# Front-loading video cassette recorder

**Who and why**
- For households that record television, replay VHS tapes and copy from a camcorder. They want to find an exact picture without hunting for it.

**Goals**
- Records and plays PAL on VHS cassettes.
- Search both ways at a chosen speed, and step single pictures, with one hand at the front.
- With the front closed, the display can be read and the power switched. Seldom-used controls may be hidden.

**Fits and standards**
- IEC 60774: cassette 188 x 104 x 25 mm, hubs 90 mm apart; tape 12.7 mm wide at 23.39 mm/s; head drum 62 mm, helix 5.935°.
- Rear: two 21-pin sockets (EN 50049), phono and S-video, aerial in and out (9.5 mm), two-pin mains inlet (IEC 60320 C8).
- Front: three phono inputs.
- Double insulated, to EN 60065.

**Limits**
- Stands on its own shelf under the television, with no hand room above.
- At most 480 mm wide, 400 deep and 120 high, over knobs, screws and sockets, front closed, without plugs.
- At most 6 kg.
- 220 to 240 V, 50 Hz, at most 35 W. No fan; rooms up to 35 °C.
- If the mains fails, the mechanism stays where it is and no tape spills.
- Household dust: the cassette opening shuts itself when empty.
- A repairer can lift out the tape mechanism as one unit with a screwdriver.

**Volume and cost**
- 100,000 a year.
- Factory cost €110, for a shop price of about €350.

**Making it**
- We are a consumer electronics firm with our own board assembly, press shop, plastics moulding, machining, die casting and finishing. Trade suppliers cover extrusions, rubber, sintered parts, springs, wire forms, plating, motors, heads, connectors and fasteners.

The designer's answer:

## What the cassette and the shelf fix
The standard fixes the cassette, the drum and the tape speed. The shelf fixes the way in: a top loader needs hand room above it, so the cassette enters at the front and then drops onto the reels.

That drop sets the height. The deck's top face is 38 mm above the table, and a playing cassette lies at 47 to 72 mm. The capstan is the tallest thing under the incoming cassette, at 69 mm. A 24 mm lift takes the cassette's underside to 71 mm and its top to 96. The carriage's sides end at 104.6 and the case at 107, inside the 120 allowed.

In depth, cassette, drum, cam gear and sockets follow each other, and the machine measures 356 mm from knob to aerial sockets. The mains supply needs a board 60 mm wide. Behind the deck it would bring the depth to 416 mm, over the limit, so it stands beside the deck at the right.

## A plastic tray under a steel lid
The base could be a folded steel chassis. At 1 mm it would weigh about 1.8 kg, against some 0.6 kg for a moulded tray. With the machine estimated at 4.9 kg, that difference uses up the mass allowance. Steel would also need separate standoffs where the tray grows 26 screw bosses. The tray is therefore flame-retardant ABS, closed below by galvanised steel and above by a painted steel cover, both 0.6 mm.

There is no fan. Air enters through 18 slots in the bottom plate and leaves through 16 in the rear wall.

## What the hand and the eye need
Search could use more keys, but keys give only fixed speeds. I put a 42 mm dial inside a 58 mm ring, on one double-shaft encoder. The ring springs back from 80° either way and sets speed and direction; the dial turns endlessly and steps pictures.

These and four keys sit on a fixed panel at the right. The rest of the front is a flap that hides the cassette slot, the level controls and the camcorder inputs. A window shows the display, and the power key passes through the flap. The flap opens by 95.7° until its top edge lies on the shelf, which then takes a hand's weight instead of the hinge lugs.

## One motor for loading and threading
Carriage, threading and pinch roller could each have a drive. The cost aim decides against that: they never need to move independently, so one small motor and one cam gear work them all. The cam turns 310° between play and eject.

The motor drives through a one-start brass worm on a 30-tooth nylon wheel, then 18 teeth on 96, a reduction of 160. The worm's lead is 2.51 mm on a pitch circumference of 31.4 mm, or 4.6°. It locks itself if friction stays above about 0.08, so every position should hold without power.

The cassette holder's pins run in L-shaped slots in the carriage sides, inward and then down. A steel slider with sloping slots moves them, so one straight stroke makes both motions.

## Putting the tape in the same place every time
Two posts draw the tape out and lay it round 186° of the drum. The drum leans 14°. A slanted pin beside each post turns the tape upright again, so no free span is twisted.

Links alone would leave each post's place to the sum of their clearances. Instead each slide has a coned nose that wedges under a V in the drum base, which locates the post and holds the slide down. Slides and base are zinc die castings, since the Vs can then be cast to shape. The stud joining the two links floats sideways in its lever, so that the links share the spring's pull. I estimate 1.7 N at each slide against at most 1.2 N from the tape.

The drum halves are cast aluminium, finish-turned where bearings and tape run. PAL has 25 pictures a second and each turn writes one, so the drum runs at 1,500 rpm.

## Moving and winding the tape
A 3.5 mm capstan feeds 11.0 mm a turn, so 23.39 mm/s needs 128 rpm. The pinch spring pulls 12.7 N at a lever of 23 mm; the roller stands at 31 mm and presses with 9.5 N. The arm carries this load for hours, so it is glass-filled PPS, which creeps little.

The take-up reel must turn at less than 20 rpm when empty and slower as it fills. A belt from 18 to 30 mm and gears from 18 to 58 teeth offer 24 rpm, and a felt clutch slips away the difference. Its torque at the reel is 0.3 × 1.6 N × 8.75 mm × 58/18, about 14 mN m. That is too little for fast winding, so a pinion locks the clutch when the pinch roller lifts. An idler swings to whichever reel must wind.

The clutch also slips if the take-up reel sticks, and loose tape would then gather in the machine. So a light sensor on the main board looks up through the deck at each reel table, whose white underside has eight black sectors hot-stamped on it. A full reel turns at about 5 rpm, so a mark passes every 1.5 s, and a stuck reel shows after some 35 mm of tape.

On the supply side a sprung arm feels the tape and tightens a felt-lined band round the reel table. More tape pull eases the band. I estimate 0.3 to 0.4 N of tension from full reel to empty.

## Making 100,000 a year
This volume pays for hard tools throughout.

- **Mouldings** for the case have draft and hollow backs. The tray needs three slides, for the socket openings and the side screw holes.
- **Running gears** pair acetal with nylon, except the lock pinion and the clutch disc, which are both nylon.
- **Flat steel parts** are stamped, with the deck and most levers in 1.2 mm sheet.
- **Pivots, guides and spring anchors** are mostly shouldered pins staked into the sheet. Twenty-nine of them come in five lengths, and all their clips are one size, which serves the cost aim.
- **The worm** is turned from bar.

Motors, heads, tuner, display, encoder, switches, sockets, pinch roller and bearings are bought, because their makers already have the tooling.

## Order of assembly
The deck is built and timed as a unit, with drum, gears, reels and carriage. The main and power boards go into the tray, then the deck with four screws. The front, complete with its board, snaps on with six hooks. Bottom plate and feet follow, and the cover closes the case with four screws.

## Check against the brief
**Size:** met. It is 436 mm wide over the cover screws, 356 deep and 107 high, against 480, 400 and 120.

**Mass:** to be tested; the estimate is 4.9 kg against 6.

**Power and heat:** not shown yet. The rating is 30 W against 35, and motors, tuner and display take 11 W of it. The other circuits and the supply's losses still have to be added up, from 220 to 240 V. Temperature at 35 °C without a fan is to be tested.

**Cassette and tape:** the slot leaves 1.0 mm a side and the holder 1.2. Hubs 90 mm apart, a 62 mm drum with a 5.935° helix, and 23.39 mm/s at 128 rpm of the capstan meet the standard's sizes. Picture quality and exchange of tapes are to be tested.

**Search, display and power key:** provided as asked; the feel is to be tested.

**Connections:** met, with two SCART, six phono, two S-video and two 9.5 mm aerial sockets and a C8 inlet behind, and three phono in front.

**Double insulation:** to be tested. The power board has no tracks or supply parts in the model yet; their distances to the steel case and the low-voltage side must first be worked out to EN 60065.

**Mains failure:** partly missed. The worm should hold the mechanism, to be tested with its grease. But I have left out main brakes: the capstan motor slows the reels, and only soft felt brakes remain if power fails during fast winding. Tape can then spill. Before release, both reels need main brakes that springs put on when the mains fails. Their torque, the magnet that holds them off and its room beside the reels still have to be worked out, and the model doesn't have them.

**Dust:** met at the slot by a sprung door. Nothing else is sealed.

**Repair:** to be tested. Cover, front feet, front and four deck screws come off with a screwdriver, and the mechanism then lifts out as one unit. Its leads must be unplugged first. Close to the capstan motor, that motor's plug would lie some 30 mm in under the deck's edge, where it is hard to reach, so it stands on a tongue of the main board, 11 mm outside the edge. The mode switch's lead runs out over the deck's rear edge, to a plug behind the deck instead of under it.

**Cost:** not costed; a priced parts list has to be set against the €110. The single loading motor, the tray with its bosses, the shared pins and the snap-on front serve it.

Other weak spots remain. There is no switch yet for the cassette's record tab; its place has to be worked out from the standard's drawing of the tab, clear of the cassette's way in. The front hooks catch by only about 0.6 mm; if the mouldings' tolerances can use that up, the barbs must be deeper. The flap needs some 75 mm of shelf in front of the machine to rest on. On a shorter one the hinge lugs would take a hand's weight, so the instructions must state the shelf depth needed. The flat cover is only 1.8 mm above the carriage's sides, so it must not carry the television.

design.py (build123d, millimetres) builds the pieces and their assembly, and ends with product, the parts list, where each made piece names the folder of its shop programs. Its other words: bodies: what moves as one, the first standing still; joins: how the copies of a body hold; joints: a tree, each at 0 in the pose drawn; stops: copies that meet at the end of a range; loops: pins that close a linkage; couples: gears, screws, belts and cables; followers: pushed along until they touch; springs: their two ends; cables: drawn only; order: each copy with the way it comes from, and how far; show: about six seconds of the product at work; planet: wheels on a carrier; pushed: stays until it is moved on; yearly: how many are made in a year; spec: the ratings, loads, sizes and flows of such a product. Part 1 of 3:

FILE: design.py
"""Front-loading VHS recorder: case, front, tape deck and three circuit boards."""

from functools import partial
from math import acos, atan, atan2, cos, degrees, dist, pi, radians, sin, sqrt, tan

from build123d import *


# Case. Places on the front are (x, z), places on the deck (x, y).
half_width, height, depth = 215, 107, 335
case_z, front_z = 8, 17
flap_seam, step_y, cover_seam = 16, 28, 42
wall, skin, draft = 2.2, 0.6, 0.6
cover_screw_y, cover_screw_z = (98, 235), 21.5
foot_x, foot_w = 164, 92
frame_y, frame_z, frame_wall, frame_lip = 45, case_z + skin, 3.5, 207.5
floor_z = frame_z + wall
hook_z = (38, 64, 90)
foot_screws = [(s * foot_x + x, 62) for s in (-1, 1) for x in (-26, 26)]
bottom_screws = [(-205, 280), (205, 280), (122, 170), (0, 62)]
vents = [(-150, 190), (169, 150)]  # clear of all mains tracks
frame_gate = (0, 190)  # the bottom plate is pierced under its stub
pilot, board_pilot, clearance_hole = 2.4, 2.05, 3.3

# Front
flap_end, top_slope, corner = 119, 10, 4
brow, chin, crease_z, crease_x, bow_x = 10, 7, 57, 112, 115
window_x, window_t = 104, 2
hinge, hinge_x, flap_swing = (5.4, 22.4), ((-212.4, -204), (108, 116.3)), 95.7
magnets, magnet_d, magnet_h = [(-110, 88), (110, 88)], 4, 2
dial_at, dial_d, ring_d = (169, 57), 42, 58
button_d, power_d, power_at, key_play = 15, 11, (-191, 89), 0.3
buttons = [(dial_at[0] + x, dial_at[1] + z) for x, z in ((-24.5, 31), (24.5, 31), (-38, 15.5), (-38, -15.5))]
panel_screws = [(131, 26), (202, 26), (129, 95), (201, 74)]
levels = [(x, 62) for x in (-176, -158, -140)]
front_jacks = [(x, 38) for x, _ in levels]
display_at, eye_at = (-8, 39), (88, 39)

# Boards and rear sockets
board_t, board_z, front_board_y, key_y = 1.6, 14.6, 28, 21.4
board_top, front_board_face = board_z + board_t, front_board_y - board_t
main_outline = ((-198, 82, 2), (113, 82, 2), (113, 94, 2), (142, 94, 2), (142, 132, 2), (113, 132, 2), (113, 329, 2), (-198, 329, 2))  # a tongue beside the deck carries the capstan motor's plug
power_outline = ((139, 150, 2), (199, 150, 2), (199, 329, 2), (139, 329, 2))
front_outline = ((-202, 21, 2), (202, 21, 2), (202, 101, 2), (118, 101, 2), (118, 64, 2), (-118, 64, 2), (-118, 101, 2), (-202, 101, 2))
main_screws = [(-190, 90), (97, 90), (134, 102), (-190, 215), (-45, 215), (97, 160), (-158, 321), (-96, 321), (-30, 321), (78, 321)]
power_screws = [(145, 156), (193, 156), (145, 321), (193, 321)]
front_screws = [(169, 96), (124, 57), (169, 27), (0, 59), (-126, 27), (-194, 50), (-172, 95)]
plugs = {"supply": (92, 175), "capstan": (134, 118), "motor": (-16, 304), "drum": (-48, 299), "sound": (-32, 299), "mode": (-24, 299), "erase": (-125, 190), "front": (-170, 92), "cassette": (-125, 204)}
power_plug, front_plug = (169, 160), (-170, 82)
scart_x, scart_z, phono_x, phono_z, tuner_x, aerial_z, inlet_at = -63, (36, 66), (-134, -116), (32, 47, 62, 78), -180, (32, 60), (169, 28)

# Deck and cassette carriage
sheet, collar, deck_z = 1.2, 1, 38
deck_under = deck_z - sheet
deck_posts = [(-117, 56), (117, 56), (-75, 280), (120, 312)]
cassette_w, cassette_l, cassette_h = 188, 104, 25  # VHS, IEC 60774
spine, cassette_z, tape_z = 55, 47, 59.5
lift, run, ramp = 24, 50, 18
holder_x, slider_x, side_x = 96.4, 98.1, 98.5
holder_pins = [(111, 53), (151, 63)]
slider_y, slider_z, tab_y = (104, 160, 177), (41, 102.1), 268
side_screws = [(s * 106, y) for s in (-1, 1) for y in (75, 135)]
locators, release_pin, lid_lifter, lamp_at = [(-82, 148), (82, 148)], (0, 63), (88, 159.6), (0, 127)
latch_at, beam_at, stop_z, end_sensors = (152, 52), (146.5, 58.5), 51.5, [(-106, 148), (106, 148)]
detector_at, detector_screw = (-90, 153.5), (-88.4, 144.5)
lip_z, grip_x, grip_y, grip_t = 74, 88, 114, 0.4
door_axis, door_crank, door_shut, door_swing = (22.5, 100), 7, -64, 88
opener_axis, opener_x, opener_drop = (153, 97), 103.8, 4.25
# Staked pins of 4: from the shoulder to the clip's groove
pivot_seat, stub_seat, gear_seat, reel_seat, guide_seat = 2.7, 4.3, 12.2, 20.2, 28.2
pin_hole, bore, end_play = 2.8, 4.2, 0.3

# Loading drive
cam_at, cam_teeth, pinion_teeth, cam_turn, crank_r, crank_top, ring_r = (78, 243), 96, 18, 310, 39, 23, 43
wheel_teeth, wheel_way, worm_module, worm_d, worm_z = 30, 125, 0.8, 10, 47.5
worm_length, worm_hub, worm_bore, motor_x, worm_x = 23, 7, 2.04, 27, 30
thread_from, thread_to = 36, 166  # degrees of the cam, from play toward eject
track_angle, home_y, keel_y, nose_y, nose_d, nose_taper = 7, 149, -10, 5, 6.4, 30
link_length, lever_reach, follower_arm, follower_angle, lever_z = 66, 135, 34, 212, 34.2
sole_top, slide_top, collar_top, stud_top = 41, 44.5, 46, 54
carriage_anchor, lever_anchor, lever_peg_r = (58, 321), (103, 323), 28
mode_edge, drum_edge = (-20, 290), (-47, 290)  # where leads leave the deck

# Tape path: tension pole, guide pin, erase head, guide roller, slant pin, drum, slant pin, guide roller, sound head, guide pin, capstan
drum_at, drum_d, drum_tilt, drum_turn, drum_gap, drum_foot = (-15, 197), 62, 14, 3, 0.35, -12.25
spigot_r, band_z, drum_top, drum_lead_hole = 18, 13, 17.5, (0, 13)
drum_screw_r, head_r, head_angles, ears = 22.5, 24, (0, 30, 180, 210), [(-40, 233), (7, 237), (-12, 160)]
helix, tape_w, wrap, ledge_wrap, ledge = 5.935, 12.7, 186, 198, 0.2  # VHS, IEC 60774
slant_d, guide_d, slant_spans = 3, 5, (7.2, 11.2)
capstan_at, capstan_d, roller_d, roller_seat = (55, 149), 3.5, 13, 50.3
pinch_at, pinch_nose, pinch_peg, pinch_anchor = (86, 168), (92.2, 207.8), (89.5, 191), (38, 198)
guides, earth_at = [(-67, 181), (45, 166)], (-34, 250)
sound_head, sound_way, erase_head, erase_way = (37.3, 184), 15, (-60.9, 198), 169

# Back tension
tension_at, tension_way, tension_swing, tension_z, tension_anchor = (-90, 156.5), 48, 58, 39.5, (-95, 202)
pole_r, band_pin_r, pole_length, pole_groove, loop_z = 23.2, 12.5, 27, 1.6, 42.6
brake_r, felt_t, felt_wrap, band_t, band_low, band_high, band_anchor = 18, 1, 175, 0.8, 42.45, 45.45, (-36, 142)

# Reel drive
reels, reel_teeth, idler_teeth, sun_teeth, sun_at = [(-45, 102), (45, 102)], 58, 26, 18, (0, 78)
reel_sensors = [(-65, 102), (65, 102)]  # they read the black sectors under the reel tables
brakes, brake_length, pulley_d, capstan_pulley_d = [(-79, 78), (79, 78)], 34, 30, 18
clutch_teeth, lock_teeth, lock_way, lock_arm, lock_swing, lock_anchor = 26, 18, -40, 70, 2.5, (11, 121)


def polar(centre, r, angle):
    return centre[0] + r * cos(radians(angle)), centre[1] + r * sin(radians(angle))


def bearing(a, b):
    return degrees(atan2(b[1] - a[1], b[0] - a[0]))


def turned(point, centre, angle):
    return polar(centre, dist(point, centre), bearing(centre, point) + angle)


def meshed(phase, count, other_count, way):
    """The turn of a gear that meshes with one of that phase, and lies that way from it."""
    return way + 180 + 180 / other_count + (way - phase) * count / other_count


def apex(a, b):
    """Where the links from two posts meet."""
    return polar(a, link_length, bearing(a, b) + degrees(acos(dist(a, b) / 2 / link_length)))


def slant(s, span):
    """Follows the tape from the drum's helix (s is -1 at the entry) round its slant pin; gives the pin's axis at tape_z, and the roller's place a span further on.
    The pin lies in the tape's plane and leans along it by 17.8 degrees, so that 52 degrees of wrap turn the tape upright and level, with no twist."""
    tape = Plane(drum_place * Rot(0, 0, 270 + s * wrap / 2) * Pos(drum_d / 2, 0, -s * wrap / 2 * helix_fall) * Rot(-helix, 0, 0))
    outward, along, across = tape.x_dir, tape.y_dir * s, tape.z_dir
    tilt = atan((1 - across.Z) / along.Z)
    axis = across * cos(tilt) + along * sin(tilt)
    onward = Vector(axis.X, axis.Y) / sin(tilt)
    behind = onward.rotate(Axis.Z, -s * 90)
    climb = slant_d / 2 * radians(outward.get_angle(behind)) * tan(tilt)
    start = tape.origin + outward * slant_d / 2 + axis * climb
    pin = start + along * (tape_z - start.Z) / along.Z
    return Plane(pin, z_dir=axis).location, tuple(pin + onward * span + behind * (guide_d - slant_d) / 2)[:2]


# Places worked out from the sizes
lean = tan(radians(draft))
drum_place = Pos(*drum_at, tape_z) * Rot(0, 0, drum_turn) * Rot(0, -drum_tilt, 0)
helix_fall = radians(1) * drum_d / 2 * tan(radians(helix))  # for each degree of wrap
slant_places, posts = zip(*map(slant, (-1, 1), slant_spans))
wheel_at = polar(cam_at, (cam_teeth + pinion_teeth) / 2, wheel_way)
wheel_phase = meshed(0, cam_teeth, pinion_teeth, wheel_way)
worm_y, worm_lead = wheel_at[1] + (worm_module * wheel_teeth + worm_d) / 2, pi * worm_module
worm_phase = 270 - (wheel_at[0] - worm_x - worm_hub) / worm_lead * 360 + (wheel_phase - 90) * wheel_teeth
home_pins = [polar((0, 0), tab_y - sheet - cam_at[1] - 2, 90 - a) for a in (0, thread_from)]  # one for play, one for stop and fast winding
motor_turn = cam_turn * cam_teeth / pinion_teeth * wheel_teeth
track_ways = [90 + drum_turn + s * track_angle for s in (-1, 1)]
slide_places = [Pos(*p) * Rot(0, 0, way - 90) for p, way in zip(posts, track_ways)]
travels = [(p[1] - home_y) / sin(radians(way)) for p, way in zip(posts, track_ways)]
tip, tip_home = apex(*posts), apex(*[polar(p, -travel, way) for p, travel, way in zip(posts, travels, track_ways)])
lever_at = polar(((tip[0] + tip_home[0]) / 2, (tip[1] + tip_home[1]) / 2), lever_reach, bearing(tip_home, tip) - 90)
lever_swing = 2 * degrees(atan(dist(tip, tip_home) / 2 / lever_reach))
follower, lever_peg = polar(lever_at, follower_arm, follower_angle), polar(lever_at, lever_peg_r, bearing(lever_at, tip))
roller_at = polar(capstan_at, (capstan_d + roller_d) / 2, 90)
capstan_screws = [polar(capstan_at, 8, a) for a in (30, 150, 270)]
idler_arm, idler_reach, reel_span = (sun_teeth + idler_teeth) / 2, (reel_teeth + idler_teeth) / 2, dist(sun_at, reels[1])
idler_way = bearing(sun_at, reels[1]) + degrees(acos((idler_arm**2 + reel_span**2 - idler_reach**2) / (2 * idler_arm * reel_span)))
idler_at, idler_swing = polar(sun_at, idler_arm, idler_way), 2 * (90 - idler_way)
idler_phase = meshed(0, sun_teeth, idler_teeth, idler_way)
reel_phases = [meshed(idler_phase + a, idler_teeth, reel_teeth, bearing(turned(idler_at, sun_at, a), p)) for p, a in zip(reels, (idler_swing, 0))]
lock_mesh = polar(sun_at, (clutch_teeth + lock_teeth) / 2, lock_way)
lock_at = polar(lock_mesh, lock_arm, lock_way + 90)
pinion_at, lock_peg = turned(lock_mesh, lock_at, lock_swing), polar(lock_at, 30, lock_way - 90 + lock_swing)
pinch_tail = polar(pinch_at, 11, bearing(pinch_at, pinch_nose))
pole, band_pin = polar(tension_at, pole_r, tension_way), polar(tension_at, band_pin_r, tension_way)
band_r, band_end = brake_r + felt_t + band_t / 2, polar(turned(band_pin, tension_at, -tension_swing), 5.6, -72)
band_from, band_to = [bearing(reels[0], p) + s * degrees(acos(band_r / dist(reels[0], p))) for p, s in ((band_end, 1), (band_anchor, -1))]
band_wrap = (band_to - band_from) % 360
drum_axis = tuple(Plane(drum_place).z_dir)
drum_screws = [polar((0, 0), drum_screw_r, a) for a in (0, 120, 240)]
base_at = tuple((drum_place * Pos(0, 0, drum_foot)).position)[:2]
earth_tip = (drum_place * Pos(2.4, 0, 16.5)).position
ledge_from, ledge_drop = 270 - ledge_wrap / 2, ledge_wrap * helix_fall
ledge_top = (ledge_drop - tape_w) / 2
mode_peg, mode_screw = polar((0, 0), 8, 90), polar((0, 0), 7.5, 210)
head_screws = [polar(sound_head, 17, sound_way), polar(erase_head, 17, erase_way)]
deck_threads = [*side_screws, *ears, *head_screws, *brakes, earth_at, band_anchor]
crank_at = polar(door_axis, door_crank, door_shut)
door_peg, opener_rest = (crank_at[0], 71), turned((42, 91.5), opener_axis, opener_drop)

CUT, KEEP = Mode.SUBTRACT, Mode.INTERSECT
PLANES = {"x": Plane.YZ, "y": Plane.XZ, "z": Plane.XY}


# Sketches and features. A sketch across x is drawn in (y, z), across y in (x, z), across z in (x, y).
def outline(*corners):
    """A face through corners (u, v) or (u, v, radius)."""
    area = sum(a[0] * b[1] - a[1] * b[0] for a, b in zip(corners, corners[1:] + corners[:1]))
    with BuildSketch() as sketch:
        Polygon(*[c[:2] for c in corners[:: 1 if area > 0 else -1]], align=None)
        for u, v, r in (c for c in corners if len(c) > 2 and c[2]):
            fillet(sketch.vertices().sort_by_distance((u, v, 0))[0], r)
    return sketch.face()


def rect(u0, u1, v0, v1, r=0):
    return outline((u0, v0, r), (u1, v0, r), (u1, v1, r), (u0, v1, r))


def oblong(a, b, width):
    with BuildSketch() as sketch:
        SlotCenterPoint(((a[0] + b[0]) / 2, (a[1] + b[1]) / 2), b, width)
    return sketch.face()


def arc_slot(centre, r, start, sweep, width):
    with BuildSketch() as sketch:
        SlotArc(Edge.make_three_point_arc(*[polar(centre, r, start + sweep * k / 2) for k in range(3)]), width)
    return sketch.face()


def folded(path, t, r):
    """The section of a sheet that lies left of the path, bent to the inner radius r."""
    ways = [bearing(a, b) for a, b in zip(path, path[1:])]
    right, left = [], []
    for point, before, after in zip(path, ways[:1] + ways, ways + ways[-1:]):
        turn = (after - before + 180) % 360 - 180
        right.append((*point, turn and r + t * (turn > 0)))
        left.append((*polar(point, t / cos(radians(turn / 2)), before + turn / 2 + 90), turn and r + t * (turn < 0)))
    return outline(*right, *left[::-1])


def teeth(module, count):
    """A spur gear of 20 degrees, with a tooth on +x."""
    pitch = module * count / 2

    def involute(r):
        angle = acos(min(pitch * cos(radians(20)) / r, 1))
        return tan(angle) - angle

    radii = (pitch - 1.25 * module, pitch, pitch + module)
    flank = [(r, degrees((pi / 4 - 0.08) * module / pitch + involute(pitch) - involute(r))) for r in radii]
    edges = []
    for k in range(count):
        rising, falling, following = [[polar((0, 0), r, 360 / count * n + s * a) for r, a in flank] for n, s in ((k, -1), (k, 1), (k + 1, -1))]
        edges += [Edge.make_three_point_arc(*rising), Edge.make_line(rising[2], falling[2]), Edge.make_three_point_arc(*falling[::-1]), Edge.make_line(falling[0], following[0])]
    return Face(Wire(edges))


def pad(face, start, end, axis="z", taper=0, mode=Mode.ADD):
    """Extrudes a sketch along the axis; it narrows toward the end by the taper."""
    way = Vector(*[a == axis for a in "xyz"])
    face = face.moved(Location(way * start) * PLANES[axis].location)
    return extrude(face, abs(end - start), dir=way * (1 if end > start else -1), taper=taper, mode=mode)


def posts_at(places, d, start, end, axis="z", taper=0, mode=Mode.ADD):
    """Round bosses, or with CUT holes, d across at their start."""
    way, length = Vector(*[a == axis for a in "xyz"]), abs(end - start)
    seats = [Plane(PLANES[axis].from_local_coords(p) + way * start, z_dir=way * (end - start)) for p in places]
    far = d / 2 - length * tan(radians(taper))
    return add([Solid.make_cone(d / 2, far, length, s) if taper else Solid.make_cylinder(d / 2, length, s) for s in seats], mode=mode)


def holes_at(places, d, start, end, axis="z", taper=0):
    return posts_at(places, d, start, end, axis, taper, CUT)


def spun(*profile, mode=Mode.ADD):
    """Revolves corners (r, z) or (r, z, radius) about z."""
    return revolve(outline(*profile).moved(Plane.XZ.location), Axis.Z, mode=mode)


def flat(d, across):
    """The section of a shaft with a flat."""
    with BuildSketch() as sketch:
        Circle(d / 2)
        split(bisect_by=Plane.XZ.offset(d / 2 - across))
    return sketch.face()


ORIGIN = [(0, 0)]


# Case
def make_cover():
    with BuildPart() as cover:
        pad(folded([(half_width, case_z), (half_width, height), (-half_width, height), (-half_width, case_z)], skin, 1), cover_seam + 0.4, depth - 2.6, "y")
        pad(folded([(depth, height - 9), (depth, height), (depth - 3, height)], skin, 1), 3 - half_width, half_width - 3, "x")
        holes_at([(y, cover_screw_z) for y in cover_screw_y], 4.5, -half_width, half_width, "x")
    return cover.part


def make_bottom_plate():
    with BuildPart() as plate:
        pad(rect(-213, 213, frame_y + 0.5, depth - 2, 4), case_z, frame_z)
        holes_at(foot_screws + bottom_screws, clearance_hole, case_z, frame_z)
        holes_at([frame_gate], 8, case_z, frame_z)
        with BuildSketch(Plane.XY.offset(case_z)), Locations(*vents), GridLocations(1, 9, 1, 9):
            SlotOverall(36, 3)
        extrude(amount=skin, mode=CUT)
    return plate.part


def rear_openings():
    """What the sockets and the cooling air need in the frame's rear wall."""
    with BuildSketch() as sketch:
        with Locations(*[(scart_x, z) for z in scart_z]):
            RectangleRounded(48, 19, 1)
        with Locations(*[(x, z) for x in phono_x for z in phono_z], *[(tuner_x, z) for z in aerial_z]):
            Circle(6.3)
        with Locations(inlet_at):
            RectangleRounded(23, 15, 2)
        with Locations((120, 76)), GridLocations(9, 1, 16, 1):
            SlotOverall(26, 3, rotation=90)
    return sketch.faces()


def make_frame():
    side, back, top = half_width - skin + 0.1, depth - skin, height - skin
    with BuildPart() as frame:
        pad(rect(-side, side, frame_y, back, 2), frame_z, top, taper=draft)
        pad(rect(frame_wall - side, side - frame_wall, frame_y + frame_wall, back - frame_wall, 1), floor_z, top, taper=-draft, mode=CUT)
        lip = frame_lip + (top - 30) * lean
        pad(outline((-frame_lip, 30, 3), (frame_lip, 30, 3), (lip, top), (-lip, top)), frame_y - 1, frame_y + 5, "y", mode=CUT)
        for s in (-1, 1):
            for y in (75, 130, 165, 200, 262, 305):
                pad(rect(s * 207, s * 212.5, y - 1.1, y + 1.1), floor_z, 72, taper=draft)
            for y in cover_screw_y:
                pad(rect(s * 205, s * 213, y - 4, y + 4), floor_z, cover_screw_z + 4, taper=1)
                pad(rect(s * 207, s * 211.5, y - 2, y + 2), frame_z, cover_screw_z - 3.6, taper=1, mode=CUT)
                holes_at([(y, cover_screw_z)], 3.2, s * 204, s * half_width, "x")
        posts_at(deck_posts, 8, floor_z, deck_under, taper=1)
        holes_at(deck_posts, 4.4, frame_z, 21, taper=1)
        holes_at(deck_posts, pilot, deck_under, 22.5, taper=draft)
        posts_at(main_screws + power_screws, 6.6, floor_z, board_z, taper=1)
        posts_at(foot_screws + bottom_screws, 6.6, floor_z, 18, taper=1)
        holes_at(foot_screws + bottom_screws, pilot, 18, frame_z, taper=draft)
        holes_at(main_screws + power_screws, board_pilot, board_z, frame_z, taper=draft)
        for x, y in vents:
            pad(rect(x - 20, x + 20, y - 40, y + 40, 5), frame_z, floor_z, mode=CUT)
        for opening in rear_openings():
            pad(opening, back - 4, back, "y", -1, CUT)
    return frame.part


def foot_body(inset=0):
    """A sole under the frame, a step up to the front panel, and a bowed toe."""
    x, toe, heel = foot_w / 2 - inset, foot_w / 2 - 0.8 - 5 * inset, 12 - 1.2 * inset
    with BuildPart() as body:
        pad(rect(-x, x, 11.5 + inset, 72 - inset, 1), 1, case_z - inset, taper=1)
        pad(rect(-x, x, 11.5 + inset, step_y - 0.4 - inset, 1), 1, front_z - 0.3 - inset, taper=1)
        pad(Face(Wire([Edge.make_three_point_arc((-toe, heel), (0, inset), (toe, heel)), Edge.make_line((toe, heel), (-toe, heel))])), 1, 10 - inset, taper=1)
    return body.part


def make_foot():
    with BuildPart() as foot:
        add(foot_body())
        add(foot_body(2), mode=CUT)
        holes_at([(x - foot_x, y) for x, y in foot_screws[2:]], clearance_hole, 0, case_z)
    return foot.part


# Front
def panel_room():
    with BuildPart() as room:
        for z0, z1, y in ((front_z, height, flap_seam), (case_z, 40, step_y)):
            pad(rect(wall - half_width, half_width - wall, z0 + wall, z1 - wall), cover_seam, y + wall, "y", draft)
    return room.part


def hook_sizes(z):
    """The outer face of a hook's arm at its root and at its barb, and the barb's y."""
    x = frame_lip + (z - 34) * lean - 0.2
    return x - 0.4, x, frame_y + frame_wall - (z - 4 - floor_z) * lean + 0.05


def hook_window(s, z):
    """The mould's way to the back of a barb."""
    root, x, y = hook_sizes(z)
    with BuildPart() as window:
        pad(outline((s * root, flap_seam), (s * (x + 3.4), flap_seam), (s * (x + 3), y), (s * x, y)), z - 4.5, z + 4.5)
    return window.part


def cassette_slot():
    with BuildPart() as slot:
        pad(rect(-95, 95, cassette_z + lift - 0.7, cassette_z + lift + cassette_h + 1), flap_seam + 2 * wall, flap_seam, "y", -8)
    return slot.part

def make_front_panel():
    back = flap_seam + wall
    with BuildPart() as panel:
        pad(outline((-half_width, front_z), (half_width, front_z), (half_width, height, 1.6), (-half_width, height, 1.6)), cover_seam, flap_seam, "y", draft)
        pad(rect(-half_width, half_width, case_z, 40), cover_seam, step_y, "y", draft)
        chamfer(panel.faces().sort_by(Axis.Y)[0].edges(), 0.5)
        add(panel_room(), mode=CUT)
        # Behind the flap and under the cover
        pad(rect(1 - half_width, half_width - 1, frame_z, height - 0.7, 1), cover_seam, frame_y, "y")
        pad(rect(wall - half_width, half_width - wall, case_z + wall, height - wall), cover_seam, frame_y, "y", mode=CUT)
        pad(rect(-97.2, 97.2, 68, 99), back, back + wall, "y")
        add(cassette_slot(), mode=CUT)
        pad(rect(-96, 96, 25, 53, 2), flap_seam, back, "y", mode=CUT)
        posts_at(front_screws, 6.4, back, front_board_face, "y", 1)
        holes_at(front_screws, pilot - 0.1, flap_seam + 1.4, front_board_face, "y")
        posts_at(magnets, magnet_d + 3, back, back + 1.4, "y")
        holes_at(magnets, magnet_d + 0.15, flap_seam, flap_seam + magnet_h, "y")
        for places, d in ((panel_screws, clearance_hole), (buttons, 4.1), ([power_at], power_d + 0.9), ([dial_at], 16), (levels, 7), (front_jacks, 11)):
            holes_at(places, d, flap_seam, back, "y")
        for x0, x1 in hinge_x:
            pad(rect(x0, x1, hinge[1] - 3.2, hinge[1] + 3.2), flap_seam + 1, hinge[0] - 3, "y", 0.8)
            fillet(panel.edges().filter_by(Axis.X).group_by(Axis.Y)[0].sort_by(Axis.X)[-2:], 2.9)
            holes_at([hinge], 1.98, x0, x1, "x")
        for s, z in ((s, z) for s in (-1, 1) for z in hook_z):
            root, x, y = hook_sizes(z)
            with BuildPart():
                pad(outline(*[(s * u, v) for u, v in ((root - 2.4, flap_seam + 1), (x + 1, flap_seam + 1), (x + 0.8, y), (x + 0.8, y + 0.6), (x - 0.6, y + 4), (x - 1.8, y + 4))]), z - 4, z + 4)
                pad(rect(s * 200, s * 212, z - 4, z + 4), flap_seam + 1, y + 4, "y", draft, KEEP)
            add(hook_window(s, z), mode=CUT)
    return panel.part


def fascia_side(inset):
    """Flap and control panel seen from the side: the top falls toward the front."""
    top, reach = height - inset, flap_seam + 20
    return outline((flap_seam, front_z), (flap_seam, top), (-20, top - reach * tan(radians(top_slope))), (-20, front_z + reach * lean))


def flap_body(front, inset=0):
    """The flap from a depth behind its face: flat at the crease, bowed out at the brow and under the window."""
    left, right, back, sections = inset - half_width, flap_end - inset, flap_seam - 0.4, []
    for z, bow in ((front_z, chin), (crease_z, 0), (height, brow)):
        with BuildSketch(Plane.XY.offset(z)) as plan:
            with BuildLine():
                Bezier((-bow_x, front), (-65, front), (0, front - bow * 8 / 3), (65, front), (bow_x, front))
                Polyline((bow_x, front), (right - 0.3, front), (right, back), (left, back))
                FilletPolyline((left, back), (left + 0.3, front), (-bow_x, front), radius=0.6 if inset else corner)
            make_face()
        sections.append(plan.sketch.face())
    with BuildPart() as body:
        loft(sections, ruled=True)
        pad(fascia_side(inset), -half_width - 1, half_width, "x", mode=KEEP)
    return body.part


def flap_room(grown=0):
    with BuildPart() as room:
        add(flap_body(wall - grown, wall - grown))
        with BuildPart(mode=CUT):
            pad(rect(grown - window_x - 2, window_x + 2 - grown, 0, crease_z + 1.5 - grown), -20, flap_seam, "y")
            add(flap_body(window_t + 2 - grown, 1), mode=CUT)
    return room.part


def hinge_relief():
    return outline((13.6, front_z), (flap_seam, front_z), (flap_seam, hinge[1]))


def window_outline():
    return rect(0.4 - window_x, window_x - 0.4, 0, crease_z - 0.8)


def make_flap():
    with BuildPart() as flap:
        add(flap_body(0))
        add(flap_room(), mode=CUT)
        with BuildPart(mode=CUT):
            pad(rect(-window_x, window_x, 0, crease_z - 0.5), -20, flap_seam, "y")
            add(flap_body(window_t, 1), mode=CUT)
        pad(rect(-96, 96, 25, 52, 2), 6, -10, "y", -1, CUT)
        pad(rect(-crease_x, crease_x, crease_z - 0.6, crease_z + 0.6), -2, 0.6, "y", mode=CUT)
        pad(rect(-flap_end - 0.7, -flap_end + 0.7, 0, height), -1, 0.8, "y", mode=CUT)
        holes_at([power_at], power_d + 1, -1, 3, "y")
        # Hinge and catch
        posts_at(magnets, magnet_d + 3.2, 1, flap_seam, "y", draft)
        holes_at(magnets, magnet_d + 0.15, flap_seam - magnet_h, flap_seam, "y")
        holes_at(magnets, magnet_d - 0.6, flap_seam - magnet_h, wall, "y", draft)
        for x0, x1 in hinge_x:  # the open flap lies on the shelf, which takes a hand's weight before the lugs do
            pad(outline((1.25, front_z), (3, front_z), (3, hinge[1]), (wall, hinge[1])), x0 - 0.3, x1 + 0.3, "x", mode=CUT)
        for x in (-half_width, flap_end):
            holes_at([hinge], 2.25, x - 3, x + 3, "x")
            pad(hinge_relief(), x - 3, x + 3, "x", mode=CUT)
    return flap.part


def make_window():
    with BuildPart() as window:
        add(flap_body(0))
        pad(window_outline(), -20, flap_seam, "y", mode=KEEP)
        add(flap_body(window_t, 1), mode=CUT)
    return window.part


def control_body(inset=0):
    left, right = flap_end + 0.8 + inset, half_width - inset
    with BuildPart() as body:
        pad(outline((left, flap_seam), (left + 0.3, inset, 0.6), (right - 0.3, inset, corner - inset), (right, flap_seam)), front_z + inset, height)
        pad(fascia_side(inset), 0, half_width, "x", mode=KEEP)
        pad(fascia_side(0).moved(Pos(0, inset)), 0, half_width, "x", mode=KEEP)
    return body.part


def make_control_panel():
    with BuildPart() as panel:
        add(control_body())
        add(control_body(wall), mode=CUT)
        holes_at(buttons, button_d + 0.6, 0, wall, "y")
        holes_at([dial_at], 18, 0, wall, "y")
        posts_at(panel_screws, 6.2, wall, flap_seam, "y", draft)
        holes_at(panel_screws, pilot, flap_seam, wall, "y", draft)
    return panel.part


def make_button(d=button_d, proud=1.2, flange=wall + key_play):
    """Along z, from the face of the front; the stem lies on the switch, and the flange's play takes up the tolerances."""
    r, foot = d / 2, -flange - 1.2
    flare = (flange + proud) * lean
    with BuildPart() as button:
        spun((0, proud), (r, proud, 0.8), (r + flare, -flange), (r + 1.2, -flange), (r + 1.2, foot), (r - 1.4 + flare, foot), (r - 1.4, proud - 1.6), (1.9, proud - 1.6), (1.65, -key_y), (0, -key_y))
    return button.part


def make_power_button():
    return make_button(power_d, 0.8, flap_seam + wall + key_play)


def make_shuttle_ring():
    r, inner = ring_d / 2, dial_d / 2 + 0.5
    with BuildPart() as ring:
        spun((r, 0.5), (r - 0.6, 8, 1), (inner + 0.2, 8, 0.5), (inner, 2.4), (5.1, 2.4), (5.4, -13), (7.7, -13), (8, 0.5), (inner + 1.9, 0.5), (inner + 2.1, 6), (r - 2.4, 6), (r - 2, 0.5))
        with BuildPart():
            spun((inner + 0.2, 7), (r - 0.55, 7), (r - 1, 10, 0.8), (inner + 0.5, 10, 0.8))
            pad(rect(-r, r, -6.5, 6.5), 7, 10, taper=12, mode=KEEP)
        pad(flat(12.04, 11.3), -13, -5.5, taper=0.52, mode=CUT)
    return ring.part


def make_jog_dial():
    r, top = dial_d / 2, 9
    with BuildPart() as dial:
        spun((0, top), (r - 0.2, top, 1), (r, 3), (r - 1.8, 3), (r - 2, top - 2.4), (5, top - 2.4), (4.7, -3), (0, -3))
        pad(flat(6.85, 5.35), -3, 4.5, taper=0.52, mode=CUT)
        holes_at(ORIGIN, 2.8, 4.5, 7, taper=2)
        holes_at([(0, 12)], 12, top, top - 1.1, taper=30)
    return dial.part


def make_board(corners, screws):
    with BuildPart() as board:
        pad(outline(*corners), 0, board_t)
        holes_at(screws, 3.2, 0, board_t)
    return board.part


def make_main_board():
    with BuildPart() as board:
        add(make_board(main_outline, main_screws))
        pad(oblong(deck_posts[2], polar(deck_posts[2], 16, 90), 10), 0, board_t, mode=CUT)
    return board.part


def make_power_board():
    return make_board(power_outline, power_screws)


def make_front_board():
    return make_board(front_outline, front_screws)


def make_deck_plate():
    pins = [*reels, *locators, *guides, release_pin, lid_lifter, cam_at, wheel_at, pinch_at, pinch_anchor, lever_at, lever_anchor, carriage_anchor, tension_anchor, lock_at, lock_anchor]
    mode_holes = [(cam_at[0] + x, cam_at[1] + y) for x, y in (mode_peg, mode_screw)]
    tab_corners = [polar(polar(sun_at, idler_arm + 7, idler_way + a), s * 3, idler_way + a + 90) for a, s in ((0, -1), (idler_swing, 1))]
    with BuildPart() as deck:
        pad(outline((-123, 50, 4), (123, 50, 4), (123, 190, 8), (130, 200, 8), (130, 328, 4), (motor_x + 5, 328, 4), (motor_x + 5, 290, 1), (-85, 290, 4), (-123, 160, 8)), deck_under, deck_z)
        pad(folded([(motor_x, worm_z + 7), (motor_x, deck_under), (motor_x + 6, deck_under)], sheet, sheet), worm_y - 12.5, worm_y + 12.5, "y")
        holes_at([(worm_y, worm_z)], 6.6, motor_x, motor_x + sheet, "x")
        holes_at([(worm_y - 8.5, worm_z), (worm_y + 8.5, worm_z)], 3.2, motor_x, motor_x + sheet, "x")
        for places, d in ((pins, pin_hole), (deck_posts, clearance_hole), (capstan_screws, 2.8), (mode_holes, 2.2), ([capstan_at], 8.2), ([lamp_at, *end_sensors, *reel_sensors], 8), ([sun_at, tension_at], 5.98), (posts, 5.4)):
            holes_at(places, d, deck_under, deck_z)
        posts_at(deck_threads, 2.5 + sheet, deck_under, deck_under - collar)
        holes_at(deck_threads, 2.5, deck_under - collar, deck_z)  # tapped M2.5
        for end, travel, way in zip(posts, travels, track_ways):
            pad(oblong(end, polar(end, keel_y - travel - 0.9, way), bore), deck_under, deck_z, mode=CUT)
        pad(arc_slot(pinch_at, dist(pinch_at, pinch_tail), bearing(pinch_at, pinch_tail) + 2, -24, 5.5), deck_under, deck_z, mode=CUT)
        pad(arc_slot(lever_at, follower_arm, follower_angle - 1, lever_swing + 2, 5.5), deck_under, deck_z, mode=CUT)
        pad(rect(tab_corners[1][0], tab_corners[0][0], sun_at[1] + 17, sun_at[1] + 32, 0.6), deck_under, deck_z, mode=CUT)
    return deck.part


def tail(staked):
    """The profile of a pin under its shoulder, which stands on z = 0."""
    end = ((0, -sheet - 0.5), (2, -sheet - 0.5), (2, -sheet), (pin_hole / 2, -sheet)) if staked else ((0, -sheet - 1), (pin_hole / 2, -sheet - 1))
    return *end, (pin_hole / 2, 0), (2, 0)


def make_pin(seat, staked=True):
    """The groove takes a DIN 6799 3.2 clip or a spring's loop."""
    with BuildPart() as pin:
        spun(*tail(staked), (2, seat), (1.6, seat), (1.6, seat + 0.65), (2, seat + 0.65), (2, seat + 2, 0.4), (0, seat + 2))
    return pin.part


def make_tension_pole(staked=True):
    """The spring's loop lies in the groove."""
    with BuildPart() as pin:
        spun(*tail(staked), (2, pole_groove), (1.6, pole_groove), (1.6, pole_groove + 0.65), (2, pole_groove + 0.65), (2, pole_length, 0.4), (0, pole_length))
    return pin.part


def make_link_stud():
    """It carries both links and floats sideways in the lever's slot, so that each slide is drawn into its V with the same force."""
    with BuildPart() as stud:
        spun((0, -sheet - 0.9), (3.3, -sheet - 0.9, 0.3), (3.3, -sheet), (2, -sheet), (2, pivot_seat), (1.6, pivot_seat), (1.6, pivot_seat + 0.65), (2, pivot_seat + 0.65), (2, pivot_seat + 2, 0.4), (0, pivot_seat + 2))
    return stud.part


def make_latch_stud(staked=True):
    """Its cone presses the latch of the cassette's lid in as the cassette slides home."""
    with BuildPart() as stud:
        spun(*tail(staked), (2, 1), (0.5, 2.7), (0, 2.7))
    return stud.part


def make_roller_axle():
    """Ground for the roller's bearing, and pressed into the arm."""
    with BuildPart() as axle:
        spun((0, 1.4), (3, 1.4, 0.4), (3, 0), (1.5, 0), (1.5, -25.6), (1.2, -26), (0, -26))
    return axle.part


def make_clutch_shaft():
    """Knurled under the disc and at the thinner tip, which passes through the bush."""
    with BuildPart() as shaft:
        spun((0, 1.4), (4, 1.4, 0.4), (4, 0), (2, 0), (2, -20.3), (1.75, -20.5), (1.75, -24.6), (1.45, -25), (0, -25))
    return shaft.part


def make_carriage_side(s):
    inner, outer, rail = s * side_x, s * (side_x + wall), s * (side_x - 3)
    front, top = slider_y[0] - run - ramp - 0.4, 104.6
    with BuildPart() as side:
        pad(outline((33, deck_z), (169, deck_z), (169, top), (19, top, 2), (19, 67, 2), (33, 67, 2)), inner, outer, "x")
        pad(outline((33, deck_z), (169, deck_z), (169, slider_z[0]), (slider_y[1] + 2.6, slider_z[0]), (slider_y[1] + 2.6, 45), (slider_y[1], 45), (slider_y[1], slider_z[0]), (front, slider_z[0]), (front, 45), (33, 45)), inner, rail, "x")
        pad(rect(front, 169, slider_z[1] + 0.5, top), inner, rail, "x")
        pad(rect(54, 169, deck_z, deck_z + 2.25), outer, s * 110, "x", draft)
        for y in (55, 168):
            with BuildPart():
                pad(rect(y - 1, y + 1, deck_z, 70), outer, s * 110, "x", draft)
                pad(outline((outer, deck_z), (s * 110, deck_z), (s * 110, 41), (outer, 70)), y - 1, y + 1, "y", mode=KEEP)
        for x, y in side_screws[2:]:
            pad(outline((s * (x - 1.5), y - 1.4, 1.3), (s * 111, y - 1.5), (s * 111, y + 1.5), (s * (x - 1.5), y + 1.4, 1.3)), deck_z, deck_z + 3, mode=CUT)
        x, y = end_sensors[1]
        pad(outline((s * (x - 3.5), y - 3.4, 1), (s * 111, y - 3.6), (s * 111, y + 3.6), (s * (x - 3.5), y + 3.4, 1)), deck_z, deck_z + 3, mode=CUT)
        for (y, z), flare in zip(holder_pins, (ramp + 5, 0)):  # the rear slot guides; the front one is open behind its pin
            left, low, high, end = y - 2.1, z - 2.6, z + lift + 2.3, y - run - 2.6
            pad(outline((left, low, 2), (y + 2.1, low, 2), (y + 2.1 + flare, high, 1), (end, high, 2), (end, z + lift - 2, 2), (left, z + lift - 2, 1)), inner, outer, "x", mode=CUT)
        holes_at([door_axis], 3.25, inner, outer, "x")
        holes_at([beam_at], 3.15, inner, outer, "x")
        pad(arc_slot(door_axis, door_crank, door_shut + 2, door_swing + 25, 3.5), inner, outer, "x", mode=CUT)
        if s < 0:
            posts_at([door_peg], 3, outer, s * 107, "x", 1)
        else:
            posts_at([opener_rest], 3.1, outer, 107, "x", 1)
            posts_at([opener_axis], 8, outer, opener_x - 0.1, "x")
            posts_at([opener_axis], 5.6, outer, opener_x + sheet + 0.2, "x")
            holes_at([opener_axis], pilot - 0.1, inner, 107, "x")
    return side.part


def make_carriage_slider():
    """The tab is bent 3 degrees further than it sits: a home pin of the cam springs it back with 20 N (40 MPa), which holds the cassette down."""
    (front, heel, back), (low, top) = slider_y, slider_z
    with BuildPart() as slider:
        pad(folded([(slider_x, low), (slider_x, top), (-slider_x, top), (-slider_x, low)], sheet, sheet), front, back, "y")
        pad(outline((front, low, 1), (heel, low, 1), (heel, 52, 3), (back, 62), (back, top), (140, top), (140, 95, 1), (front, 95, 3)), -slider_x, slider_x, "x", mode=KEEP)
        for s in (-1, 1):  # ears under the top rails keep the slider from tipping
            pad(outline((front, 90), (front + 14, 90), (front + 14, top, 2), (front, top, 2)), s * (slider_x - sheet), s * slider_x, "x")
        holes_at([beam_at], 3.6, -slider_x, slider_x, "x")
        for y, z in holder_pins:
            pad(oblong((y - 0.3, z - 0.4), (y + ramp + 0.6, z + lift + 0.8), bore), -slider_x, slider_x, "x", mode=CUT)
        left, right = cam_at[0] - crank_r - 5, cam_at[0] + 14
        pad(folded([(tab_y, 54), (tab_y, top), (back, top)], sheet, sheet), right - 100, right, "x")
        pad(outline((right - 100, 54), (left, 54), (left, 84), (right - 100, 96)), tab_y - sheet, tab_y, "y", mode=CUT)
        pad(outline((cam_at[0] + 4, 54), (right, 54), (right, 74), (cam_at[0] + 4, 64)), tab_y - sheet, tab_y, "y", mode=CUT)  # the home pins pass here
        holes_at([posts[1], polar(sound_head, 9, sound_way)], 12, top - sheet, top)  # a driver reaches the guide roller and the sound head
        holes_at([(carriage_anchor[0], 66.5)], 2, tab_y - sheet, tab_y, "y")
    return slider.part


def make_cassette_holder():
    under, top, front, back, rear = cassette_z - sheet, lip_z + sheet, 85, 157, spine + cassette_l
    with BuildPart() as holder:
        pad(folded([(-83, top), (-holder_x, top), (-holder_x, under), (holder_x, under), (holder_x, top), (83, top)], sheet, sheet), front, back, "y")
        pad(outline((front, under), (back, under), (back, 69, 2), (142, 69, 1), (142, top), (108, top), (108, 69, 1), (front, 62, 3)), -holder_x, holder_x, "x", mode=KEEP)
        pad(rect(-72, 72, 137, back + 5, 3), under, cassette_z, mode=CUT)
        for s, (x, y) in zip((-1, 1), reels):
            pad(oblong((x, front - 1), (x, y), 28), under, cassette_z, mode=CUT)
            pad(folded([(back, under), (rear + sheet, under), (rear + sheet, stop_z)], sheet, sheet), s * 72, s * 80, "x")
        holes_at([lamp_at], 9, under, cassette_z)
        holes_at(locators, 6, under, cassette_z)
        holes_at([detector_at], 3.2, under, cassette_z)
        posts_at([detector_screw], 2.5 + sheet, under, under - collar)
        holes_at([detector_screw], 2.5, under - collar, cassette_z)  # tapped M2.5
        holes_at(holder_pins, pin_hole, -holder_x, holder_x, "x")
        holes_at([latch_at], pin_hole, 90, holder_x, "x")
        holes_at([beam_at], 3.4, -holder_x, holder_x, "x")
        holes_at([(-grip_x, grip_y), (grip_x, grip_y)], 2.1, lip_z, top)
    return holder.part


def make_leaf(path, width, hole, t=0.3):
    """A bronze spring along y, fixed at the origin."""
    with BuildPart() as leaf:
        pad(folded(path, t, 3 * t), -width / 2, width / 2, "x")
        holes_at(ORIGIN, hole, -1, 1)
    return leaf.part


def make_cassette_spring():
    """Two of them, with 4 N each, keep the shell down against the cassette's own reel spring."""
    return make_leaf([(-4, 0), (5, 0), (24, cassette_z + cassette_h - lip_z + grip_t), (28, 0)], 8, 2.1, grip_t)


def make_brake_leaf():  # the capstan motor slows the reels before they stop; the main brake arms are left off
    """A soft brake of 2 mN m keeps a free reel from spilling tape."""
    return make_leaf([(-4, 0), (5, 0), (5, 5.1), (brake_length + 3, 5.1)], 7, 2.7)


def make_earth_plate():
    top = earth_tip.Z - deck_z
    return make_leaf([(-4, 0), (5.5, 0), (5.5, top), (dist(earth_at, tuple(earth_tip)[:2]) + 3, top)], 7, 2.7, 0.5)


def make_cassette_door():
    y, z = door_axis
    with BuildPart() as door:
        pad(rect(-94.7, 94.7, cassette_z + lift - 1.7, z + 1.5), y - 0.9, y + 0.9, "y")
        for s in (-1, 1):
            pad(outline((y, crank_at[1] - 2), (crank_at[0] + 1.6, crank_at[1] - 1.7, 1), (crank_at[0] + 1.6, crank_at[1] + 1.7, 1), (y, z - 1)), s * 92.7, s * 94.7, "x")
            posts_at([door_axis], 4, s * 92.7, s * (side_x - 0.3), "x")
            posts_at([door_axis], 3, s * 94, s * (side_x + wall), "x")
            posts_at([crank_at], 3, s * 94, s * 107, "x")
        holes_at([crank_at], 4, -105, -104, "x")  # a neck for the spring's loop
        posts_at([crank_at], 2.2, -105, -104, "x")
    return door.part


def make_door_opener():
    y, z = opener_axis
    with BuildPart() as opener:
        pad(outline((22, 101.35, 1), (140, 101.35, 5), (146, z + 6, 5), (y + 6, z + 6, 4), (y + 6, z - 6, 4), (126, z - 6, 3), (116, 79, 2), (70, 79, 2), (54, 93, 3), (22, 93, 3)).moved(Pos(-y, -z)), 0, sheet)
        holes_at(ORIGIN, 5.8, 0, sheet)
    return opener.part

def make_worm():
    root, tip_r, gap = worm_d / 2 - 1.25 * worm_module, worm_d / 2 + worm_module, worm_lead / 4 + 0.14
    flank = [(r, gap + (r - worm_d / 2) * tan(radians(20))) for r in (root, tip_r + 0.1)]
    section = outline(*flank, *[(r, -z) for r, z in flank[::-1]]).moved(Plane.XZ.location)
    groove = Solid.sweep(section, Edge.make_helix(worm_lead, worm_lead, worm_d / 2), is_frenet=True)
    with BuildPart() as worm:
        spun((0, 0), (3, 0), (3, worm_hub), (tip_r, worm_hub), (tip_r, worm_length), (0, worm_length))
        for k in range(-1, 8):
            add(groove.moved(Pos(0, 0, worm_hub + k * worm_lead)), mode=CUT)
        spun((0, 0), (worm_bore / 2, 0), (worm_bore / 2, 9), (0, 9.6), mode=CUT)
    return worm.part


def make_worm_wheel():
    with BuildPart() as wheel:
        pad(teeth(1, pinion_teeth), 0.5, 7)
        pad(teeth(worm_module, wheel_teeth), 7, gear_seat - end_play)
        posts_at(ORIGIN, 7.6, 0.1, 1)
        spun((3.8, 0), (6.2, 0), (6, 7), (4, 7), mode=CUT)
        spun((4, 9.2), (8.6, 9.2), (8.6, 13), (4, 13), mode=CUT)
        holes_at(ORIGIN, bore, 0, 13)
    return wheel.part


def thread_cam(inset):
    """The curve that lies so far inside the path of the lever's follower: a rise, then a dwell out to eject."""

    def path(turn):
        rise = (1 - cos(pi * min(max(turn - thread_from, 0) / (thread_to - thread_from), 1))) / 2
        return Vector(turned(turned(follower, lever_at, rise * (lever_swing + 0.2) - 0.3), cam_at, -turn)) - Vector(cam_at)

    def point(turn):
        return path(turn) - (path(turn + 0.1) - path(turn - 0.1)).normalized().rotate(Axis.Z, 90) * inset

    last, first = cam_turn + 4, -8
    with BuildSketch() as sketch:
        with BuildLine():
            ThreePointArc(point(first), point(10), point(thread_from))
            Spline(*[point(turn) for turn in range(thread_from, thread_to + 1, 10)])
            ThreePointArc(point(thread_to), point(240), point(last))
            Line(point(last), point(first))
        make_face()
    return sketch.face()


def make_cam_gear():
    """Under the web the threading groove; on it the pinch cam, the crank pin that ejects the carriage, and the bosses of the pins that press it home."""
    crank, notch = polar((0, 0), crank_r, -90 - cam_turn), bearing(cam_at, pinch_nose)
    with BuildPart() as gear:
        pad(teeth(1, cam_teeth), 1, 6)
        holes_at(ORIGIN, 88, 1, 4)
        for inset, mode in ((-4.4, Mode.ADD), (-2.4, CUT), (2, Mode.ADD), (4, CUT)):
            pad(thread_cam(inset), 1, 4, mode=mode)
        for inset, mode in ((0, Mode.ADD), (2, CUT)):
            with BuildSketch(Plane.XY.offset(6)):
                Circle(ring_r - inset)
                add(outline(*[polar((0, 0), r - inset, notch + a) for r, a in ((54, -34), (33, -6 - inset), (33, 10 + inset), (54, 24 + inset))]), mode=CUT)
            extrude(amount=3, mode=mode)
        posts_at([crank], 8.2, 6, crank_top, taper=draft)
        holes_at([crank], 4.4, crank_top, 6, taper=draft)
        posts_at(home_pins, 7.6, 6, 13, taper=draft)
        for pin in home_pins:
            pad(oblong((0, 0), pin, 2), 6, 9)
        holes_at(home_pins, 3.96, 6, 13)
        pad(oblong((0, 0), polar((0, 0), crank_r - 4, -90 - cam_turn), 2), 6, 9)
        pad(flat(8, 7.4), 4, 0.1)  # the flat times the mode switch
        posts_at(ORIGIN, 8, 5, gear_seat - end_play, taper=1)
        holes_at(ORIGIN, bore, 0, 13)
    return gear.part


def make_threading_lever():
    way = bearing(lever_at, tip)
    corners = [polar(polar(lever_at, -7, way), 7, way + 90), polar(follower, 9, way + 75), polar(polar(lever_at, 65, way), 7, way + 90), polar(tip, 8, way + 42), polar(tip, 8, way - 42), polar(polar(lever_at, -7, way), 7, way - 90)]
    with BuildPart() as lever:
        pad(outline(*[(*c, 4) for c in corners]), 0, sheet)
        holes_at([lever_at], 4.15, 0, sheet)
        holes_at([follower, lever_peg], pin_hole, 0, sheet)
        pad(oblong(*[polar(tip, s * 0.5, bearing(*posts)) for s in (-1, 1)], 4.15), 0, sheet, mode=CUT)
    return lever.part


def make_link():
    with BuildPart() as link:
        pad(oblong((0, 0), (link_length, 0), 9), 0, sheet)
        holes_at([(0, 0), (link_length, 0)], 4.15, 0, sheet)
    return link.part


def slant_place(k, z):
    """The place on a slant pin's axis at that height, in its slide's coordinates."""
    place = slide_places[k].inverse() * slant_places[k]
    return place * Pos(0, 0, (z - tape_z) / Plane(place).z_dir.Z)


def make_loading_slide(k, drilled=True):
    """The keel runs in the deck's slot; the coned nose wedges under the drum base's V, which sets the post's place and holds the sole down."""
    middle, seat, top = [slant_place(k, z) for z in (deck_z + 3.8, slide_top, slide_top + 1)]
    foot = tuple(middle.position)[:2]
    with BuildPart() as slide:
        for centre, r in (((*foot, deck_z), 4), (top.position, 2.6)):
            with BuildSketch(Plane(centre)):
                Circle(r)
        loft(ruled=True)
        split(bisect_by=Plane(seat), keep=Keep.BOTTOM)
        pad(oblong((0, keel_y), (0, 1), 7.4), deck_z, sole_top, taper=2)
        pad(oblong((0, -1), foot, 5.6), deck_z, sole_top, taper=2)
        posts_at(ORIGIN, 7, deck_z, slide_top, taper=2)
        holes_at(ORIGIN, 6.4, slide_top, slide_top + 2, taper=-3)
        posts_at([(0, nose_y)], nose_d, deck_z, sole_top, taper=nose_taper)
        posts_at([(0, keel_y)], 4, deck_z, deck_under + 0.1)
        if drilled:
            holes_at(ORIGIN, 3.97, deck_z, slide_top)
            with Locations(seat):
                Cylinder(slant_d / 2 - 0.01, 18, mode=CUT)
    return slide.part


def make_guide_post():
    """The shank runs in the deck's slot and carries the link; the guide roller is set for height on the M3 stud."""
    clip = lever_z - pivot_seat
    with BuildPart() as post:
        spun((0, clip - 2), (2, clip - 2, 0.4), (2, clip - 0.65), (1.6, clip - 0.65), (1.6, clip), (2, clip), (2, slide_top), (3, slide_top), (3, collar_top), (1.5, collar_top), (1.5, stud_top), (0, stud_top))
    return post.part


def make_pinch_arm(reamed=True):
    with BuildPart() as arm:
        pad(oblong(pinch_at, roller_at, 5.6), 43, 47)
        pad(oblong(pinch_at, pinch_nose, 7), 44.4, 47)
        for place, d, low, top in ((pinch_at, 8.4, deck_z + 0.1, deck_z + gear_seat - end_play), (roller_at, 7.2, 41, roller_seat)):
            posts_at([place], d, 45, low, taper=draft)
            posts_at([place], d, 45, top, taper=draft)
        posts_at([pinch_peg], 3, 47, 52, taper=draft)
        posts_at([pinch_tail], 4, 44.4, lever_z - 0.6, taper=draft)  # it works the lock lever
        holes_at([pinch_at], bore, deck_z, 52)
        holes_at([roller_at], 2.98 if reamed else 2.5, deck_z, 52)
    return arm.part


def make_tension_arm():
    """Along x to the pole. The returning left slide meets the horn and folds the pole into the cassette's mouth."""
    with BuildPart() as arm:
        pad(outline((-4.5, 4.5, 4), (pole_r + 3.2, 3.2, 3), (pole_r + 3.2, -3, 3), (24, -7, 3), (26, -13.4, 3), (37, -18, 1), (35.2, -22, 2), (20.5, -16, 4), (16, -3, 2), (-4.5, -4.5, 4)), 0, sheet)
        holes_at([(0, 0), (band_pin_r, 0), (pole_r, 0)], pin_hole, 0, sheet)
    return arm.part


def make_brake_band():
    """The arm's spring draws it round the supply reel and the tape's pull on the pole eases it, which holds the tape at about 0.3 to 0.4 N from full reel to empty.
    The slotted foot sets the pole's place; the arm's pin runs back along the eye when the pole folds in."""
    arc = [polar(reels[0], band_r, band_from + band_wrap * k / 2) for k in range(3)]
    foot, eye_z = [polar(band_anchor, s, band_to + 90) for s in (-1, 1)], tension_z + sheet + 0.1
    with BuildPart() as band:
        with BuildSketch(Plane.XY.offset(band_low)):
            SlotArc(Wire([Edge.make_line(band_end, arc[0]), Edge.make_three_point_arc(*arc), Edge.make_line(arc[2], band_anchor)]), band_t)
        extrude(amount=band_high - band_low)
        pad(arc_slot(tension_at, band_pin_r, tension_way, -tension_swing - 3, 7), eye_z, eye_z + 2.5)
        pad(oblong(polar(band_end, 3, band_from - 90), band_end, 2.4), eye_z, eye_z + 2.5)
        posts_at([band_end], 2.4, eye_z + 2.5, band_high)
        for z in (deck_z, band_high):
            pad(oblong(*foot, 6.2), band_low, z, taper=draft)
        pad(oblong(*foot, 2.7), deck_z, band_high, taper=-draft, mode=CUT)
        pad(arc_slot(tension_at, band_pin_r, tension_way - 0.45, -tension_swing - 3, bore), eye_z, eye_z + 2.5, mode=CUT)
    return band.part


def make_band_felt():
    with BuildPart() as felt:
        revolve(rect(brake_r, brake_r + felt_t, 0, band_high - band_low).moved(Plane.XZ.location), Axis.Z, felt_wrap)
    return felt.part


def make_lock_lever():
    """In play the pinch arm's tail holds the pinion out, and the clutch slips at 14 mN m on the reel. With the roller lifted, the spring draws the lever's nose
    against the clutch's bush: the pinion then meshes with both pulley and disc, and the reel takes the motor's whole torque, 50 mN m, for fast winding."""
    near, far = lock_way - 90 + lock_swing, bearing(lock_at, pinch_tail)
    nose = polar(pinion_at, dist(lock_mesh, sun_at) - 3 - 2.5, near - 90)
    with BuildPart() as lever:
        pad(oblong(lock_at, pinion_at, 9), 0, sheet)
        pad(oblong(pinion_at, nose, 5), 0, sheet)
        pad(oblong(lock_at, polar(pinch_tail, 1.92 + 3.5, far + 94), 7), 0, sheet)
        holes_at([lock_at], 4.15, 0, sheet)
        holes_at([pinion_at, lock_peg], pin_hole, 0, sheet)
    return lever.part


def make_lock_pinion():
    with BuildPart() as pinion:
        pad(teeth(1, lock_teeth), 4.5, 9.6)
        spun((3.6, 6.5), (6, 6.5), (6.1, 9.6), (3.6, 9.6), mode=CUT)
        for d, z in ((10.2, 0.1), (7.4, gear_seat - end_play)):
            posts_at(ORIGIN, d, 4.5, z, taper=draft)
        holes_at(ORIGIN, bore, 0, gear_seat)
    return pinion.part


def base_openings():
    """The two Vs, which overhang the slides' noses, and the notch for the drum's leads."""
    with BuildPart() as openings:
        for place in slide_places:
            square = rect(-nose_d / 2, nose_d / 2, -nose_d / 2, nose_d / 2)
            pad(square.moved(place * Pos(0, nose_y) * Rot(0, 0, 45)), deck_z, sole_top, taper=nose_taper)
        pad(oblong(polar(base_at, 15, 90), polar(base_at, 27, 90), 6), deck_z, deck_z + 2.5, taper=3)
    return openings.part


def make_drum_base(drilled=True):
    with BuildPart() as base:
        posts_at([base_at], 45.6, deck_z, 54, taper=1.5)
        split(bisect_by=Plane(drum_place * Pos(0, 0, drum_foot)), keep=Keep.BOTTOM)
        for ear in ears:
            pad(oblong(polar(base_at, 18, bearing(base_at, ear)), ear, 7.4), deck_z, sole_top, taper=2)
        pad(rect(-3.4, 3.4, -3.7, 0, 1).moved(Pos(*ears[2])), deck_z, sole_top, taper=2)  # a flat for the gate
        for place, ear in zip(slide_places, ears):
            pad(rect(-5, 5, nose_y + 0.5, nose_y + 8, 0.5).moved(place), deck_z, sole_top, taper=2)
            pad(oblong(ear, tuple((place * Pos(0, nose_y + 5)).position)[:2], 5.6), deck_z, sole_top, taper=2)
        holes_at([base_at], 39.6, 54, deck_z, taper=2)
        with BuildPart():
            posts_at([tuple((drum_place * Pos(*p, drum_foot - 4)).position)[:2] for p in drum_screws], 7.2, deck_z, 55, taper=1.5)
            split(bisect_by=Plane(drum_place * Pos(0, 0, drum_foot)), keep=Keep.BOTTOM)
        holes_at(ears, 2.8, deck_z, sole_top)
        add(base_openings(), mode=CUT)
        if drilled:
            with Locations(drum_place * Pos(0, 0, drum_foot)), Locations(*drum_screws):
                Cylinder(1.25, 16, mode=CUT)  # tapped M2.5
                Cylinder(1.025, 18, mode=CUT)
    return base.part
